Hand-over after a visit to a builder of small pick-and-place machines.

They need a miniature linear guide: a straight rail with two blocks that carry a small table along it. They want 50,000 sets a year at a middle price. The machine brings its own drive and end stops.

It must drop into existing beds and tables, to the size 12 miniature pattern of ISO 12090-2:
- Rail 12 mm wide, 8 mm high and 150 mm long, held by six M3 cap screws at 25 mm pitch, heads sunk, tightened to 1.1 N m.
- Blocks 27 mm wide, table face 13 mm above the bed, four M3 threads 3.5 mm deep, 20 mm across by 15 mm along.
- A locating shoulder 2 mm high stands beside the rail. The blocks must pass over it.

Targets:
- At least 70 mm of travel with the blocks end to end.
- 600 N down on each block for 5,000 km, at up to 2 m/s.
- On each block, one at a time: 3,500 N down at rest, 500 N up or sideways at the table face, or 5 N m of roll.
- No play to be felt, and table faces within 0.03 mm of the nominal height.
- Unloaded, a block moves with a push under 3 N.
- The set weighs under 200 g, because it rides on another axis.
- Rooms are at 5 to 60 °C, humid, with light dust but no chips or coolant. Rust means rejection.
- Fitters relubricate without taking anything apart. A block pulled off the rail must lose no parts.
- Sets ship assembled. The blocks must not run off in transit, and a fitter frees them within a minute.

The maker is a linear-bearing factory that assembles by hand. Its saw can't grip pieces as short as a block, and once its steel is hard it can only grind it.

# The design

**What the bed, the table and the loads fix**

The rail's outline, both hole patterns and the 13 mm height are given. The rest follows from them:

- Two blocks and 70 mm of travel share 150 mm, so a block may be (150 − 70) / 2 = 40 mm long.
- The shoulder leaves at most 11 mm of block height. I take 10 mm, which leaves 3 mm to the bed.
- Roll and uplift also load the rail screws. At 1.1 N m an M3 screw clamps with about 1.1 / (0.2 × 0.003) = 1,830 N. A roll of 5 N m about the edge of the foot, 5.6 mm from the screw, asks for 890 N.

**Travel from a short rail**

| Option | At the brief's limits | Result |
|---|---|---|
| Plastic-lined slide | 600 N × 0.15 = 90 N of drag a block, and it needs play to run | Loses |
| Balls in a cage that don't return | A 22 mm row shifts by half the travel, so a block is 57 mm long and two leave 36 mm | Loses |
| Balls that recirculate | A block of 34 mm; two leave 82 mm | Chosen |

The block is a steel body of 21.8 mm, with a 4.8 mm cap and a 1.3 mm seal at each end.

**Two rows that hold every direction**

The legs cover only 5 mm of the rail's height. Four rows would need balls of about 1/16 inch (1.588 mm) to leave walls between their ways. At equal contact stress a ball's load goes with its diameter squared, and two of the four rows carry a downward load. Against two rows of 3/32 inch balls (2.381 mm), that gives 1.5 × 0.445 = 0.67 of the capacity. From the 4,290 N I expect of two rows, four would reach about 2,860 N, short of 3,500 N.

So there is one row a side. Each groove is a gothic arch of two arcs, 0.53 ball diameters in radius. A ball touches rail and body twice each, at 45 degrees, and the two rows take load down, up, sideways and in roll.

The ends of the body's raceways are crowned by 0.025 mm over 2.5 mm, so that balls come under load gradually. About seven balls a row stand between the crowns. At 3,500 N each bears 3,500 / 2 / 7 / cos 45° = 354 N. I estimate about 4,000 MPa at the contact, against a limit near 4,200 MPa.

At 45 degrees the legs are also pushed outward with 1,750 N each, 4.45 mm from the middle of the 3.7 mm bridge. That is 7.8 N m, or about 180 MPa in bending beside the centre hole. Even tripled for the notches at the hole and the window's corners, that is 540 MPa; hardened 440C yields near 1,900 MPa.

The rail's counterbores leave 1.25 mm of steel to the slots behind the grooves.

**Turning the balls within 4.8 mm**

The return bore lies 4.8 mm outside the track, with 0.9 mm of steel between it and the flank. A moulded cap forms the outer wall of the turn and a small half spool the inner wall. The channel is 2.7 mm and the bore 2.6 mm, so a ball that leaves the bore meets no ledge.

A scoop on the cap runs in the rail's groove, 0.14 mm clear. Its nose reaches into the slot behind the groove, so its tip lies under the balls' path. A ball meets the wall behind the tip at acos(2.4 / 2.56) = 20 degrees.

Twenty-four balls fill 57.1 mm of a 58.7 mm circuit. The free length is less than one ball.

**Keeping the balls in when the block comes off**

Groove lips that reach past the ball's middle would hold the row, but a grinding wheel can't enter such a groove. Instead each raceway takes in half a ball, and a 0.5 mm spring wire runs behind the row, free in the rail's slot. The gap between wire and groove lip is 1.8 mm, so a 2.38 mm ball stays in. It can still be snapped in at assembly.

The wire's hooks spring into slits in both caps. This stack sets the cap's thickness: 3.75 mm to the channel's far wall, 0.5 mm of plastic and 0.5 mm of wire make 4.75 mm.

**Dust, grease and drag**

Each end has a rubber lip pressed 0.08 mm onto the rail, on a steel core that carries the screw heads. A 1 mm hole in each end takes a syringe needle. Channels lead the grease round the screws and behind the half spools to the balls, which carry it on, so one reachable end is enough.

**Pieces and how they are made**

| Piece (per set) | Material | Process | What it asks of the shape |
|---|---|---|---|
| Rail (1) | Stainless 440C | Drawn profile, sawn, drilled soft, hardened, ground | One section throughout, slots and datum line drawn in |
| Carriage body (2) | Stainless 440C | Drawn U profile; five blanks parted on the lathe from one sawn stick; tapped soft, hardened, ground | Raised pads and flank strips, so little is ground |
| End cap (4) | Acetal | Injection moulding | Everything opens along the rail; thick places cored |
| Return guide (8) | Acetal | Injection moulding, many cavities | Flat back as parting face |
| Retaining wire (4) | Stainless 301 | CNC wire bending | All bends in one plane |
| Seal core (4) | Stainless 430 | Stamping | Webs of 0.5 mm or more in 0.4 mm strip |
| End seal (4) | NBR | Moulded on the core | Core located by its holes |

Ordinary bearing steel would grind as well as 440C, but it rusts in humid rooms.

I buy 96 stainless balls, eight M1.6 × 8 thin pan head screws and two cable ties. Acetal bears only about 0.05 N m of screw torque, so a locking patch holds the screws.

**Order of assembly**

1. Gauge the grooves and choose balls in 1 micron steps.
2. Press two guides into each cap, then press the caps onto the body by their pegs.
3. Spring in the wires, then snap 24 balls into each circuit past the wire.
4. Grease, fit the seals on their pilots and drive the screws.
5. Push the rail through both blocks.
6. Loop one tie through the second rail hole and one through the fifth, just outside the blocks.

**Check against the brief**

| Target | Verdict |
|---|---|
| Rail, hole patterns, 13 mm height | Met |
| Pass a 2 mm shoulder | Met, 3 mm to the bed |
| 70 mm travel | Met, 82 mm |
| 5,000 km at 600 N | To be tested; with a dynamic rating of 3,330 N on a 50 km basis, (3,330 / 600)³ × 50 = 8,500 km |
| 2 m/s | To be tested |
| 3,500 N at rest | To be tested; contact stress is an estimate |
| 500 N up or sideways | Met. Sideways at 13 mm height asks 1,160 N of a screw that clamps with 1,830 N, and at most 500 + 290 = 790 N of a ball row. Away from the shoulder, friction holds 6 × 1,830 × 0.15 = 1,650 N |
| 5 N m roll | Met, 890 N of 1,830 N at the screw and 5 / 0.0126 = 400 N a ball row, which must bear 1,750 N at rest |
| No play, height within 0.03 mm | To be tested on ground, matched sets |
| Push under 3 N | To be tested; estimate under 2 N |
| Under 200 g | Met, about 170 g: rail 98, bodies 54, the rest under 20 |
| 5 to 60 °C | Met: acetal and NBR stand 80 °C, and 40 °C of warming shifts a scoop by 0.025 mm of its 0.14 mm |
| Humidity, no rust | To be tested; 440C stands damp air, not standing water |
| Light dust | To be tested |
| Relubrication in place | Met |
| No parts lost off the rail | Met by the wires |
| Transit and release | Met, two ties to snip; bolting down is open, see below |
| Middle price | Not costed; parts must be quoted, and snapping in 96 balls by hand timed for 50,000 sets a year |

Three weak spots stay open. There are no seals under the legs, so the balls show in the gap beside the rail and dust can enter from below; if the dust test fails, a strip seal must go into the 1 mm between leg and shoulder. Without ties a block runs off either end, and they pass under the foot, so they come off before the rail is bolted down. Push-in stops for the outer rail holes must be added, to serve until the machine's stops do. The acetal under the end screws relaxes with time; the pegs, not the clamping, locate the caps. If caps lift after ageing at 60 °C, the screws need steel sleeves.

design.py (build123d, millimetres) builds the pieces and their assembly, and ends with product, the parts list, where each made piece names the folder of its shop programs. Its other words: bodies: what moves as one, the first standing still; joins: how the copies of a body hold; joints: a tree, each at 0 in the pose drawn; after: joints that move first; flexible: thin and springy; order: each copy with the way it comes from, and how far; show: about six seconds of the product at work; stands: false if it is held, hung or bolted down; mounted: what a wall, door or bench holds; comes_out: pulls right out; part_of: the larger machine; in_place: wound, tied or threaded where it sits; carries: the load of its use; yearly: how many are made in a year; spec: the ratings, loads, sizes and flows of such a product.

FILE: design.py
from math import acos, atan, degrees, radians, sin, tan

from build123d import *

# X runs across the rail, Y along it; heights (_Z) count from the carriage tops.

# Rail: miniature rail 12, for ISO 4762 M3 screws
RAIL_W, RAIL_H, RAIL_L = 12, 8, 150
RAIL_CHAMFER = 0.4
HEIGHT = 13  # carriage top to rail foot
RAIL_Z = HEIGHT - RAIL_H
HOLE_D, HOLE_PITCH, HOLES = 3.5, 25, 6
HOLE_YS = [(i - (HOLES - 1) / 2) * HOLE_PITCH for i in range(HOLES)]
HOLE_CHAMFER = 0.25
CBORE_D, CBORE_DEPTH = 6, 4.5
LINE_X, LINE_R, LINE_DEPTH = -3.5, 0.6, 0.2  # marks the datum side
SLOT_X, SLOT_W = 4.25, 0.8  # clears the retaining wire and the scoop's nose

# Ball circuit
BALL_D = 2.381  # 3/32 inch; each set is chosen in 1 micron steps to take out the play
TRACK_X, TRACK_Z = 6.3, 7.3
ARCH_R = 0.53 * BALL_D  # gothic arch, four contacts at 45 degrees
ARCH_SHIFT = (ARCH_R - BALL_D / 2) * sin(radians(45))
CROWN, CROWN_L = 0.025, 2.5  # ground run-out at both ends of the body's raceways, so that a ball enters unloaded
TURN_R, TURN_D, RETURN_D = 2.4, 2.7, 2.6  # the turn is wider than the bore, so that cap and guide show the balls no ledge
TURN_X = TRACK_X + TURN_R
RETURN_X = TURN_X + TURN_R
ROW_BALLS, ROW_PITCH = 9, 2.42
TURN_STEP = 30  # degrees; a ball at every second step

# Body: miniature block 12, four M3 at 20 x 15
BODY_W, BODY_H, BODY_L = 27, 10, 21.8
BODY_CHAMFER, LEG_CHAMFER = 0.4, 0.8  # the larger one beside the rail, where the balls show
DATUM_Z, DATUM_STEP = 5.7, 0.2  # ground strip on each flank
VEE, VEE_R = 0.65, 0.15  # flank and root of the groove along each strip
BAND_W, BAND_Z = 15, 1  # sunk band between the pads
BODY_GAP, WINDOW_R = 0.3, 1  # round the rail; each raceway takes in half a ball
MOUNT_X, MOUNT_Y = 20, 15
MOUNT_D, MOUNT_PITCH, MOUNT_DEPTH = 3, 0.5, 3.5
CENTRE_D, CENTRE_DEPTH = 3, 1.5
MOUTH = 0.15  # countersink at all holes
ENTRY_R, ENTRY_ANGLE = RETURN_D / 2 + MOUTH, 60  # funnel that leads the balls from the turn into the raceway
ENTRY_DEPTH = ENTRY_R / tan(radians(ENTRY_ANGLE / 2))
LEAD = 1.5  # pitches that the tap goes past the full thread, and the drill past the tap

# End screws: M1.6 x 8, thin pan head, cross recess. The cap bears only 0.05 N m, so a nylon patch locks the thread.
SCREW_X, SCREW_Z = 7.2, 3.3
SCREW_D, SCREW_PITCH, SCREW_L = 1.6, 0.35, 8
SCREW_DEPTH, SCREW_CLEAR = 3, 1.8
HEAD_D, HEAD_H = 2.8, 0.8
CROSS_L, CROSS_W, CROSS_DEPTH, CROSS_SLOPE = 1.9, 0.4, 0.7, 55

# End cap
CAP_W, CAP_T, CAP_Z0, CAP_Z1, CAP_R = 26.4, 4.8, 0.6, 9.8, 0.6
CAP_BAND_W = 16.6
CAP_GAP = 0.3  # round the rail
DRAFT = 0.6
SCOOP_R, SCOOP_ROOT, SCOOP_SWEEP = 1.05, 2.65, 35  # its front edge sweeps back to the root, clear of the balls
NOSE_TIP = 1.1  # from the body; the tip lies under the balls' path
SLIT_W, SLIT_DEPTH = 0.6, 1.9  # takes the wire's hook
NIB_R, NIB_PITCH, NIB_PRESS = 0.3, 3.4, 0.02  # two pairs of ribs in each slit grip the hook
PEG_X, PEG_Z, PEG_D, PEG_H = 11.5, 2.5, 1.5, 1.1  # pressed into the body
PEG_PRESS, PEG_HOLE_DEPTH, PEG_CHAMFER = 0.08, 1.2, 0.2
PILOT_X, PILOT_Z, PILOT_D, PILOT_H = 11, 5.9, 1.2, 0.7  # pegs that centre the seal by its core
PILOT_PLAY, PILOT_HOLE_DEPTH = 0.04, 0.8
OIL_D, OIL_W, OIL_DEPTH, OIL_RING = 1, 0.7, 0.3, 2.4
POCKETS = [(3.4, 2.85, 3.8, 1.7), (10.7, 3.1, 3, 3.2)]  # x, height, width, length of the coring
POCKET_DEPTH, POCKET_R, POCKET_FILLET = 3.3, 0.6, 0.4

# Return guide and retaining wire
GUIDE_R, GUIDE_L, GATE_ROOM = 1.6, 3.6, 0.1  # the seat, and room at its ends
STUB_W, STUB_H = 2.8, 0.6  # a recess in each end of the seat takes the guide's gate stub
STUB_IN, STUB_OUT = 0.5, 0.2  # how far it reaches toward the bridge and toward the leg's tip
GUIDE_PRESS = 0.01  # the cap clamps the guide's flanges on the body
RIB_R, RIB_H, RIB_PRESS = 0.3, 1.2, 0.04  # a crush rib on each end holds the guide in its seat
WIRE_D, WIRE_X = 0.5, 4.65
NOSE_X = WIRE_X + WIRE_D / 2  # the wire backs the scoop's nose
HOOK_R, HOOK_PAST, HOOK_TAIL, KNEE_R = 4.5, 25, 0.8, 1
KNEE = degrees(acos((TURN_X - WIRE_X - KNEE_R) / (HOOK_R - KNEE_R)))
HOOK = 90 + HOOK_PAST - KNEE
WIRE_L = BODY_L + 2 * (HOOK_R - KNEE_R) * sin(radians(KNEE))  # the straight part

# End seal and its steel core
SEAL_T = 1.3
SEAL_GAP = 0.4  # round the rail, at the lip's root
LIP_T, LIP_PRESS, LIP_BEVEL = 0.25, 0.08, 30
TONGUE_T, TONGUE_GAP = 0.5, 0.1  # screens the wire slot without touching it
RELIEF_X, RELIEF_W, RELIEF_DEPTH = 7.6, 0.8, 0.7  # groove behind the lip, which lets it bend
RELIEF_Z = 4.2  # its run across the rail's top
HEAD_CLEAR = 3  # pocket for each screw head
CORE_T, CORE_INSET, CORE_R = 0.4, 0.8, 0.5
CORE_WINDOW = [(8, 5.6), (5.6, 4.3)]  # from the leg's inner edge, under the screw head, to the bridge

# Transit tie: keeps the carriages on the rail; it is snipped and pulled off before use
TIE_W, TIE_T = 2.5, 1
TIE_HEAD, TIE_HEAD_AT, TIE_ROOT = (4.4, 4.6, 3.6), (3.8, 0, 2.3), (2.8, 3.2)
TIE_LOOP = [(0.2, 5.8), (0.2, 11.3), (3.2, 14.3), (7.8, 9.7), (4.8, 3.2)]  # the strap's middle line
TIE_OFF = 25

CARRIAGE_L = BODY_L + 2 * (CAP_T + SEAL_T)
CARRIAGE_Y = CARRIAGE_L / 2
TRAVEL = (RAIL_L - 2 * CARRIAGE_L) / 2  # each way, with the ties off
DYNAMIC_N, STATIC_N = 3330, 4290  # ratings of one carriage

UPRIGHT = (Align.CENTER, Align.MIN)
ABOVE, BELOW = (Align.CENTER, Align.CENTER, Align.MIN), (Align.CENTER, Align.CENTER, Align.MAX)
HALVES = [Rot(Z=0), Rot(Z=180)]  # a carriage's second end and second side are its first, turned half round
END_FACES = [half * Pos(Y=-BODY_L / 2) * Rot(X=90) for half in HALVES]


def pair(x, y):
    return Locations((x, y), (-x, y))


def raceways(height, opens, stock=0):
    """Both gothic grooves; they open outward (1) in the rail and inward (-1) in the body."""
    with BuildSketch() as grooves:
        with Locations((TRACK_X + opens * ARCH_SHIFT, height + ARCH_SHIFT)):
            Circle(ARCH_R - stock)
        with Locations((TRACK_X + opens * ARCH_SHIFT, height - ARCH_SHIFT)):
            Circle(ARCH_R - stock, mode=Mode.INTERSECT)
        mirror(about=Plane.YZ)
    return grooves.sketch


def rail_section(stock=0):
    """As ground, or as drawn with stock on the faces that are ground."""
    with BuildSketch() as section:
        with Locations((0, RAIL_H / 2)):
            Rectangle(RAIL_W + 2 * stock, RAIL_H + 2 * stock)
        chamfer(section.vertices(), RAIL_CHAMFER + 2 * stock)
        add(raceways(TRACK_Z - RAIL_Z, 1, stock), mode=Mode.SUBTRACT)
        with pair(RAIL_W / 2, TRACK_Z - RAIL_Z):
            SlotOverall(RAIL_W - 2 * SLOT_X, SLOT_W, mode=Mode.SUBTRACT)
        with Locations((LINE_X, RAIL_H + LINE_R - LINE_DEPTH)):
            Circle(LINE_R, mode=Mode.SUBTRACT)
    return section.sketch


def make_rail():
    """Origin in the middle of the face that the carriages straddle; the foot is at +Z."""
    with BuildPart() as rail:
        Box(RAIL_W, RAIL_L, RAIL_H, align=ABOVE)
        chamfer(rail.edges().filter_by(Axis.Y, reverse=True), RAIL_CHAMFER)
        extrude(Plane.XZ * rail_section(), RAIL_L / 2, both=True, mode=Mode.INTERSECT)
        with Locations([Location((0, y, 0), (180, 0, 0)) for y in HOLE_YS]):
            CounterSinkHole(CBORE_D / 2, CBORE_D / 2 + HOLE_CHAMFER, CBORE_DEPTH, 90)
        with Locations([(0, y, RAIL_H) for y in HOLE_YS]):
            CounterSinkHole(HOLE_D / 2, HOLE_D / 2 + HOLE_CHAMFER, RAIL_H, 90)
    return rail.part


def window(gap):
    """The opening that straddles the rail."""
    with BuildSketch() as opening:
        with Locations((0, RAIL_Z - gap)):
            RectangleRounded(RAIL_W + 2 * gap, RAIL_H, WINDOW_R, align=UPRIGHT)
    return opening.sketch


def body_section(stock=0):
    """As ground, or as drawn with stock on the faces that are ground."""
    with BuildSketch() as section:
        with Locations((0, -stock)):
            Rectangle(BODY_W + 2 * stock, DATUM_Z + stock, align=UPRIGHT)
            Rectangle(BODY_W - 2 * DATUM_STEP, BODY_H + 2 * stock, align=UPRIGHT)
        Rectangle(BAND_W, 2 * BAND_Z, mode=Mode.SUBTRACT)
        add(window(BODY_GAP), mode=Mode.SUBTRACT)
        levels = section.vertices().group_by(Axis.Y)
        left, *inner, right = levels[-1].sort_by(Axis.X)
        chamfer([*levels[0], left, right], BODY_CHAMFER + stock)
        chamfer(inner, LEG_CHAMFER + stock)
        with pair(BODY_W / 2, DATUM_Z):
            RectangleRounded(VEE, VEE, VEE_R, rotation=45, mode=Mode.SUBTRACT)
        add(raceways(TRACK_Z, -1, stock), mode=Mode.SUBTRACT)
    return section.sketch


def tapped_hole(d, pitch, depth):
    with BuildPart() as hole:
        CounterSinkHole(d / 2, d / 2 + MOUTH, depth + LEAD * pitch, 90, mode=Mode.ADD)
        Cylinder((d - pitch) / 2, depth + 2 * LEAD * pitch, align=BELOW)
        split(bisect_by=Plane.XY, keep=Keep.BOTTOM)
    return hole.part


def make_body():
    """Origin in the middle of the mounting face."""
    with BuildPart() as body:
        extrude(Plane.XZ * body_section(), BODY_L / 2, both=True)
        for end in END_FACES:
            extrude(end * raceways(TRACK_Z, -1, -CROWN), 2 * CROWN_L, dir=-Plane(end).z_dir,
                    taper=degrees(atan(CROWN / CROWN_L)), mode=Mode.SUBTRACT)
        with Locations(END_FACES):
            with pair(RETURN_X, TRACK_Z):
                CounterSinkHole(RETURN_D / 2, RETURN_D / 2 + MOUTH, BODY_L / 2, 90)
            with pair(TRACK_X, TRACK_Z):
                Cone(0, ENTRY_R, ENTRY_DEPTH, align=BELOW, mode=Mode.SUBTRACT)
            with pair(SCREW_X, SCREW_Z):
                add(tapped_hole(SCREW_D, SCREW_PITCH, SCREW_DEPTH), mode=Mode.SUBTRACT)
            with pair(PEG_X, PEG_Z):
                CounterSinkHole(PEG_D / 2, PEG_D / 2 + MOUTH, PEG_HOLE_DEPTH, 90)
        with Locations(Rot(X=180)):
            with GridLocations(MOUNT_X, MOUNT_Y, 2, 2):
                add(tapped_hole(MOUNT_D, MOUNT_PITCH, MOUNT_DEPTH), mode=Mode.SUBTRACT)
            with Locations((0, 0, -BAND_Z)):
                CounterSinkHole(CENTRE_D / 2, CENTRE_D / 2 + MOUTH, CENTRE_DEPTH, 90)
    return body.part


def cap_outline():
    """Shared by cap and seal."""
    with BuildSketch() as outline:
        with Locations((0, CAP_Z0)):
            RectangleRounded(CAP_W, CAP_Z1 - CAP_Z0, CAP_R, align=UPRIGHT)
        Trapezoid(CAP_BAND_W + 2 * BAND_Z, BAND_Z, 45, align=UPRIGHT, mode=Mode.SUBTRACT)
    return outline.sketch


def turn_room():
    """The ball's U-turn and the guide's seat, about the turn's axis (Y)."""
    with BuildPart() as room:
        with BuildSketch():
            SlotCenterToCenter(2 * TURN_R, TURN_D)
            Rectangle(2 * GUIDE_R, GUIDE_L)
            split(bisect_by=Plane.YZ, keep=Keep.BOTTOM)
        revolve(axis=Axis.Y, revolution_arc=180)
        with Locations((0, (STUB_OUT - STUB_IN) / 2)):
            Box(STUB_W, STUB_IN + GUIDE_L + STUB_OUT, STUB_H, align=ABOVE)
    return room.part


def scoops():
    """Each runs free in the rail's groove; its nose carries the turn's wall on into the wire slot, to pick the balls up."""
    with BuildPart() as scoop:
        with BuildSketch(Plane.XY.offset(CAP_T)):
            with Locations((TRACK_X, TRACK_Z)):
                Circle(SCOOP_R)
        extrude(amount=-CAP_T, taper=DRAFT)
        split(bisect_by=Plane(Pos(TRACK_X, 0, SCOOP_ROOT) * Rot(Y=-SCOOP_SWEEP)))
        with Locations((NOSE_X, TRACK_Z, NOSE_TIP)):
            Box(TRACK_X - NOSE_X, WIRE_D, CAP_T - NOSE_TIP, align=(Align.MIN, Align.CENTER, Align.MIN))
        mirror(about=Plane.YZ)
    return scoop.part


def slits():
    """Both wire slits, with the curved floor that the hook springs over and the nibs that grip it."""
    with BuildSketch() as floor:
        with Locations((TURN_X, 0)):
            Circle(HOOK_R - WIRE_D / 2)
        split(bisect_by=Plane.YZ.offset(NOSE_X))
        fillet(floor.vertices().group_by(Axis.X)[0], KNEE_R - WIRE_D / 2)
    with BuildPart() as slit:
        with BuildSketch(Plane.XZ.offset(-TRACK_Z)):
            with Locations((WIRE_X, CAP_T - SLIT_DEPTH)):
                Rectangle(BODY_W / 2 - WIRE_X, SLIT_DEPTH, align=Align.MIN)
            with Locations((TURN_X, NOSE_TIP)):
                Rectangle(TURN_X - WIRE_X, CAP_T - NOSE_TIP, align=(Align.MAX, Align.MIN))
            add(floor.sketch, mode=Mode.SUBTRACT)
        extrude(amount=SLIT_W / 2, both=True)
        with Locations((TURN_X, TRACK_Z)), GridLocations(NIB_PITCH, WIRE_D + 2 * (NIB_R - NIB_PRESS), 2, 2):
            Cylinder(NIB_R, CAP_T, align=ABOVE, mode=Mode.SUBTRACT)
        mirror(about=Plane.YZ)
    return slit.part


def make_end_cap():
    """The face that lies on the body is at Z = 0; Y is the height."""
    outer_face = Plane.XY.offset(CAP_T)
    with BuildPart() as cap:
        extrude(cap_outline(), CAP_T, taper=DRAFT)
        extrude(window(CAP_GAP), CAP_T, taper=DRAFT, mode=Mode.SUBTRACT)
        add(scoops())
        with pair(TURN_X, TRACK_Z):
            add(turn_room(), mode=Mode.SUBTRACT)
        add(slits(), mode=Mode.SUBTRACT)
        with BuildSketch(outer_face):  # coring
            for x, z, width, length in POCKETS:
                with pair(x, z):
                    RectangleRounded(width, length, POCKET_R)
        extrude(amount=-POCKET_DEPTH, taper=DRAFT, mode=Mode.SUBTRACT)
        fillet(cap.edges(Select.LAST).group_by(Axis.Z)[0], POCKET_FILLET)
        with BuildSketch():  # oil way: from the middle, round each screw, to the guides
            SlotCenterPoint((0, SCREW_Z), (SCREW_X, SCREW_Z), OIL_W)
            with Locations((SCREW_X, SCREW_Z)):
                Circle(OIL_RING / 2)
            SlotArc(Edge.make_line((SCREW_X, SCREW_Z), (TURN_X, TRACK_Z - GUIDE_L / 2)), OIL_W)
            mirror(about=Plane.YZ)
        extrude(amount=OIL_DEPTH, mode=Mode.SUBTRACT)
        with pair(SCREW_X, SCREW_Z):
            Hole(SCREW_CLEAR / 2)
        with Locations((0, SCREW_Z)):
            Hole(OIL_D / 2)
        with pair(PEG_X, PEG_Z):
            Cylinder((PEG_D + PEG_PRESS) / 2, PEG_H, align=BELOW)
        with Locations(outer_face), pair(PILOT_X, PILOT_Z):
            Cylinder((PILOT_D - PILOT_PLAY) / 2, PILOT_H, align=ABOVE)
        levels = cap.edges().group_by(Axis.Z)
        chamfer(levels[0] + levels[-1], PEG_CHAMFER)
    return cap.part


def guide_grooves():
    """The oil's way along the guide's back and out to the balls."""
    with BuildPart() as grooves:
        with BuildSketch():
            Rectangle(OIL_W, GUIDE_L + 2 * RIB_PRESS)
            Rectangle(2 * GUIDE_R, OIL_W)
        extrude(amount=OIL_DEPTH)
    return grooves.part


def make_return_guide():
    """A half spool about Y, the inner wall of the turn; its flat back is at Z = 0."""
    with BuildPart() as guide:
        with BuildSketch():
            Rectangle(GUIDE_R + GUIDE_PRESS, GUIDE_L - 2 * GATE_ROOM, align=(Align.MAX, Align.CENTER))
            with Locations((-TURN_R, 0)):
                Circle(TURN_D / 2, mode=Mode.SUBTRACT)
        revolve(axis=Axis.Y, revolution_arc=180)
        with GridLocations(0, GUIDE_L + 2 * (RIB_PRESS - RIB_R), 1, 2):
            Cylinder(RIB_R, RIB_H, align=ABOVE)
            with Locations((0, 0, RIB_H)):
                Sphere(RIB_R)
        add(guide_grooves(), mode=Mode.SUBTRACT)
    return guide.part


def wire_path():
    """From the wire's middle to the tip of one hook."""
    with BuildLine() as path:
        straight = Line((0, 0), (0, WIRE_L / 2))
        knee = JernArc(straight @ 1, straight % 1, KNEE_R, -KNEE)
        hook = JernArc(knee @ 1, knee % 1, HOOK_R, -HOOK)
        Line(hook @ 1, hook @ 1 + (hook % 1) * HOOK_TAIL)
    return path.wire()


def make_retaining_wire():
    """Straight along Y, with both hooks toward +X."""
    with BuildPart() as wire:
        with BuildSketch(Plane.XZ):
            Circle(WIRE_D / 2)
        sweep(path=wire_path())
        mirror(about=Plane.XZ)
    return wire.part


def core_corners():
    side, sole = CAP_W / 2 - CORE_INSET, CAP_Z1 - CORE_INSET
    half = [(side, BAND_Z + CORE_INSET), (side, sole), (CORE_WINDOW[0][0], sole), *CORE_WINDOW]
    return half + [(-x, z) for x, z in reversed(half)]


def make_seal_core():
    with BuildPart() as core:
        with BuildSketch() as blank:
            Polygon(*core_corners(), align=None)
            fillet(blank.vertices(), CORE_R)
            with pair(SCREW_X, SCREW_Z):
                Circle(SCREW_CLEAR / 2, mode=Mode.SUBTRACT)
            with pair(PILOT_X, PILOT_Z):
                Circle(PILOT_D / 2, mode=Mode.SUBTRACT)
            with Locations((0, SCREW_Z)):
                Circle(OIL_D / 2, mode=Mode.SUBTRACT)
        extrude(amount=CORE_T)
    return core.part


def seal_opening():
    """The rail's section, less what the lip presses on it and bevelled away behind its edge; and the pilots' holes."""
    with BuildPart() as opening:
        with BuildSketch(Plane.XY.offset(SEAL_T - LIP_T)) as edge:
            with Locations((0, RAIL_Z + LIP_PRESS)):
                Rectangle(RAIL_W - 2 * LIP_PRESS, RAIL_H, align=UPRIGHT)
            chamfer(edge.vertices(), RAIL_CHAMFER)
            with pair(TRACK_X - LIP_PRESS, TRACK_Z):
                Circle(BALL_D / 2, mode=Mode.SUBTRACT)
        extrude(amount=LIP_T)
        extrude(edge.sketch, CORE_T + LIP_T - SEAL_T, taper=-LIP_BEVEL)
        extrude(window(SEAL_GAP), CORE_T)
        with BuildSketch(Plane.XY.offset(SEAL_T)):  # a tongue stays in each wire slot
            with pair(RAIL_W / 2, TRACK_Z):
                SlotOverall(RAIL_W - 2 * (SLOT_X + TONGUE_GAP), SLOT_W - 2 * TONGUE_GAP)
        extrude(amount=-TONGUE_T, mode=Mode.SUBTRACT)
        with pair(PILOT_X, PILOT_Z):
            Cylinder(PILOT_D / 2, PILOT_HOLE_DEPTH, align=ABOVE)
    return opening.part


def lip_relief():
    """Runs all round behind the lip and leaves it a thin slanted wall."""
    with BuildPart() as relief:
        with BuildSketch(Plane.XY.offset(SEAL_T)):
            with Locations((0, RELIEF_Z)):
                RectangleRounded(2 * RELIEF_X, RAIL_H, WINDOW_R, align=UPRIGHT)
        extrude(amount=-RELIEF_DEPTH)
        with BuildSketch(Plane.XY.offset(SEAL_T)):
            with Locations((0, RAIL_Z + LIP_PRESS - LIP_T)):
                RectangleRounded(2 * (RELIEF_X - RELIEF_W), RAIL_H, WINDOW_R, align=UPRIGHT)
        extrude(amount=-RELIEF_DEPTH, taper=-LIP_BEVEL, mode=Mode.SUBTRACT)
    return relief.part


def make_end_seal():
    """The face that lies on the cap is at Z = 0; Y is the height."""
    outer_face = Plane.XY.offset(SEAL_T)
    with BuildPart() as seal:
        extrude(cap_outline(), SEAL_T)
        add(seal_opening(), mode=Mode.SUBTRACT)
        add(make_seal_core(), mode=Mode.SUBTRACT)
        add(lip_relief(), mode=Mode.SUBTRACT)
        with Locations(outer_face):
            with pair(SCREW_X, SCREW_Z):  # the heads bear on the core
                CounterBoreHole(SCREW_CLEAR / 2, HEAD_CLEAR / 2, SEAL_T - CORE_T)
            with Locations((0, SCREW_Z)):
                Hole(OIL_D / 2)
    return seal.part


def make_end_screw():
    with BuildPart() as screw:
        Cylinder(HEAD_D / 2, HEAD_H, align=ABOVE)
        fillet(screw.edges().sort_by(Axis.Z)[-1], HEAD_H / 2)
        Cylinder(SCREW_D / 2, SCREW_L, align=BELOW)
        for plane in (Plane.XZ, Plane.YZ):
            with BuildSketch(plane):
                with Locations((0, HEAD_H)):
                    Trapezoid(CROSS_L, CROSS_DEPTH, CROSS_SLOPE, rotation=180, align=UPRIGHT)
            extrude(amount=CROSS_W / 2, both=True, mode=Mode.SUBTRACT)
    return screw.part


def make_ball():
    with BuildPart() as ball:
        Sphere(BALL_D / 2)
    return ball.part


def make_transit_tie():
    """Closed through a rail hole at X = 0, its tail cut off."""
    with BuildPart() as tie:
        with Locations(TIE_HEAD_AT):
            Box(*TIE_HEAD)
        fillet(tie.edges(), TIE_T / 2)
        with BuildSketch(Plane.XZ):
            with BuildLine():
                strap = Line(TIE_LOOP[0], TIE_LOOP[1])
                TangentArc(TIE_LOOP[0], TIE_ROOT, tangent=(0, -1))
                for point in TIE_LOOP[2:]:
                    strap = TangentArc(strap @ 1, point, tangent=strap % 1)
                offset(amount=TIE_T / 2)
            make_face()
        extrude(amount=TIE_W / 2, both=True)
    return tie.part


CARRIAGES = [Pos(Y=-CARRIAGE_Y), Pos(Y=CARRIAGE_Y)]
SIDES = [carriage * half for carriage in CARRIAGES for half in HALVES]
ENDS = [carriage * face for carriage in CARRIAGES for face in END_FACES]
TURNS = [end * Pos(x, TRACK_Z) for end in ENDS for x in (TURN_X, -TURN_X)]
TIE_YS = (HOLE_YS[1], HOLE_YS[-2])

# One lap of a ball circuit about its centre, from the middle of the loaded row
ROW = [Vector(-TURN_R, (i - ROW_BALLS // 2) * ROW_PITCH) for i in range(ROW_BALLS)]
BEND = [Vector(0, BODY_L / 2) + Vector(-TURN_R, 0).rotate(Axis.Z, -angle) for angle in range(0, 181, TURN_STEP)]
LAP = ROW[ROW_BALLS // 2:] + BEND + [-place for place in ROW + BEND] + ROW[:ROW_BALLS // 2]
BALL_PLACES = [place for place in LAP if place not in BEND[::2] and -place not in BEND[::2]]

if __name__ == "__main__":
    rail, body, cap, guide, wire = make_rail(), make_body(), make_end_cap(), make_return_guide(), make_retaining_wire()
    core, seal, screw, ball, tie = make_seal_core(), make_end_seal(), make_end_screw(), make_ball(), make_transit_tie()
    assembly = Compound(children=[
        Pos(Z=RAIL_Z) * rail,  # Rail-1
        *[carriage * body for carriage in CARRIAGES],  # Carriage body
        *[end * cap for end in ENDS],  # End cap
        *[turn * guide for turn in TURNS],  # Return guide
        *[side * Pos(TURN_X, 0, TRACK_Z) * Pos(place) * ball for side in SIDES for place in BALL_PLACES],  # Ball
        *[side * Pos(WIRE_X, 0, TRACK_Z) * wire for side in SIDES],  # Retaining wire
        *[end * Pos(Z=CAP_T) * core for end in ENDS],  # Seal core
        *[end * Pos(Z=CAP_T) * seal for end in ENDS],  # End seal
        *[end * Pos(x, SCREW_Z, CAP_T + CORE_T) * screw for end in ENDS for x in (SCREW_X, -SCREW_X)],  # End screw
        *[Pos(Y=y) * tie for y in TIE_YS],  # Transit tie
    ])


def copies(piece, unit, each):
    """The names of a piece's copies in one carriage or one end, counted from 0."""
    return [f"{piece}-{unit * each + i + 1}" for i in range(each)]


def cap_steps(end):
    """The guides are pressed into the cap, and the cap by its pegs onto the body."""
    inward, outward = [0, (-1) ** end, 0], [0, -(-1) ** end, 0]
    return [{"group": f"cap {end + 1}", "steps": [{"put": copies("End cap", end, 1)},
                                                  {"put": copies("Return guide", end, 2), "from": inward, "travel": 5}]},
            {"put": [f"@cap {end + 1}"], "from": outward, "travel": 5}]


def circuit_steps(side):
    """The wire is clipped on; each ball is then snapped in past its middle and pushed on round the circuit."""
    way = (-1) ** side
    steps = [{"put": copies("Retaining wire", side, 1), "path": [[-8 * way, 0, 0], [0, 0, 8]]}]
    for name, place in reversed(list(zip(copies("Ball", side, len(BALL_PLACES)), BALL_PLACES))):
        stops = [place, *[p for p in reversed(LAP[:LAP.index(place)]) if abs(p.Y) > ROW[-1].Y or p == LAP[0]]]
        moves = [[round(way * v, 3) for v in b - a] for a, b in zip(stops, stops[1:])]
        steps.append({"put": [name], "path": [*moves, [-0.5 * way, 0, 0], [-5 * way, 0, 5]]})  # between wire and lip
    return steps


def carriage_group(n):
    near, far = 2 * n, 2 * n + 1
    steps = [{"put": copies("Carriage body", n, 1)}, *cap_steps(near), *cap_steps(far), *circuit_steps(near), *circuit_steps(far)]
    for end in (near, far):
        outward = [0, -(-1) ** end, 0]
        steps += [{"group": f"seal {end + 1}", "steps": [{"put": copies("Seal core", end, 1)},
                                                       {"put": copies("End seal", end, 1), "from": outward, "travel": 5}]},
                  {"put": [f"@seal {end + 1}"], "from": outward, "travel": 5},
                  {"put": copies("End screw", end, 2), "from": outward, "travel": 12}]
    return {"group": f"carriage {n + 1}", "steps": steps}


def carriage_copies(n):
    each = {"Carriage body": 1, "End cap": 2, "Return guide": 4, "Ball": 2 * len(BALL_PLACES), "Retaining wire": 2,
            "Seal core": 2, "End seal": 2, "End screw": 4}
    return [name for piece, count in each.items() for name in copies(piece, n, count)]


TIES_OFF = {"near tie": TIE_OFF, "far tie": TIE_OFF}
product = {
    "name": "Miniature linear guide, 12 x 150 rail with two carriages",
    "yearly": 50000,
    "pieces": {
        "Rail": {"folder": "rail", "material": "stainless steel 440C", "finish": "stainless steel"},
        "Carriage body": {"folder": "carriage_body", "material": "stainless steel 440C", "finish": "stainless steel"},
        "End cap": {"folder": "end_cap", "material": "acetal (POM)", "finish": "black plastic"},
        "Return guide": {"folder": "return_guide", "material": "acetal (POM)", "finish": "black plastic"},
        "Retaining wire": {"folder": "retaining_wire", "material": "stainless spring steel 301", "finish": "stainless steel", "flexible": True},
        "Seal core": {"folder": "seal_core", "material": "stainless steel 430", "finish": "stainless steel"},
        "End seal": {"folder": "end_seal", "material": "rubber NBR", "finish": "black rubber"},
        "Ball": {"bought": f"BALL {BALL_D}", "material": "stainless steel 440C"},
        "End screw": {"bought": "thin pan head screw M1.6x8, cross recess, with locking patch",
                      "material": "stainless steel 304", "finish": "stainless steel",
                      "threads": [{"male": True, "d": SCREW_D, "pitch": SCREW_PITCH, "from": [0, 0, 0], "to": [0, 0, -SCREW_L]}]},
        "Transit tie": {"bought": "cable tie 2.5 x 100", "material": "PA6", "finish": "black plastic", "flexible": True},
    },
    "bodies": {"rail": ["Rail-1"], "near carriage": carriage_copies(0), "far carriage": carriage_copies(1),
               "near tie": ["Transit tie-1"], "far tie": ["Transit tie-2"]},
    "joins": [*[[f"End seal-{end}", f"Seal core-{end}", "overmould"] for end in (1, 2, 3, 4)],
              *[[cap, f"Carriage body-{n + 1}", "press"] for n in (0, 1) for cap in copies("End cap", n, 2)],
              *[[guide, f"End cap-{end + 1}", "press"] for end in range(4) for guide in copies("Return guide", end, 2)],
              *[[wire, cap, "snap"] for n in (0, 1) for wire in copies("Retaining wire", n, 2) for cap in copies("End cap", n, 2)]],
    "joints": [
        *[{"name": tie, "type": "slide", "on": "rail", "moves": tie, "at": [0, y, HEIGHT], "axis": [1, 0, 0],
           "range": [0, TIE_OFF], "comes_out": True} for tie, y in zip(TIES_OFF, TIE_YS)],
        # Each carriage runs from its own end of the rail, where it can come off, until it meets the other.
        *[{"name": name, "type": "slide", "on": "rail", "moves": f"{name} carriage", "at": [0, -way * CARRIAGE_Y, TRACK_Z],
           "axis": [0, way, 0], "range": [-TRAVEL, TRAVEL], "comes_out": True, "after": TIES_OFF | {other: -TRAVEL}}
          for name, other, way in (("near", "far", 1), ("far", "near", -1))]],
    "order": [carriage_group(0), {"put": ["@carriage 1"]},
              carriage_group(1), {"put": ["@carriage 2"], "from": [1, 0, 0], "travel": 30},
              {"put": ["Rail-1"], "from": [0, -1, 0], "travel": 115},  # pushed through both carriages
              {"put": ["Transit tie-1", "Transit tie-2"], "in_place": "threaded"}],
    "show": [{"move": TIES_OFF, "seconds": 0.8},
             {"move": {"near": -TRAVEL, "far": TRAVEL}, "seconds": 1.2},
             {"move": {"near": TRAVEL, "far": -TRAVEL}, "seconds": 1.8},
             {"move": {"near": -TRAVEL}, "seconds": 1.4},
             {"move": {"near": 0, "far": 0}, "seconds": 1}],
    # In use the whole foot is bolted to a bed, and the machine drives and stops the carriages; +Z loads press toward the bed.
    "stands": False, "mounted": ["Rail-1"], "part_of": "linear axis of a machine",
    "carries": [{"on": [f"Carriage body-{n}"], "newtons": DYNAMIC_N, "way": [0, 0, 1]} for n in (1, 2)],
    "spec": {"size": [BODY_W, RAIL_L, None], "grams": 170,
             "loads": [{"on": "Carriage body-1", "newtons": STATIC_N, "way": [0, 0, 1]}],
             "work": [{"drive": "near", "by": "finger", "out": "near", "travel": 2 * TRAVEL}],
             "mates": [["Rail-1", "mini rail 12"], ["Carriage body-1", "mini block 12"], ["Carriage body-2", "mini block 12"]]},
}
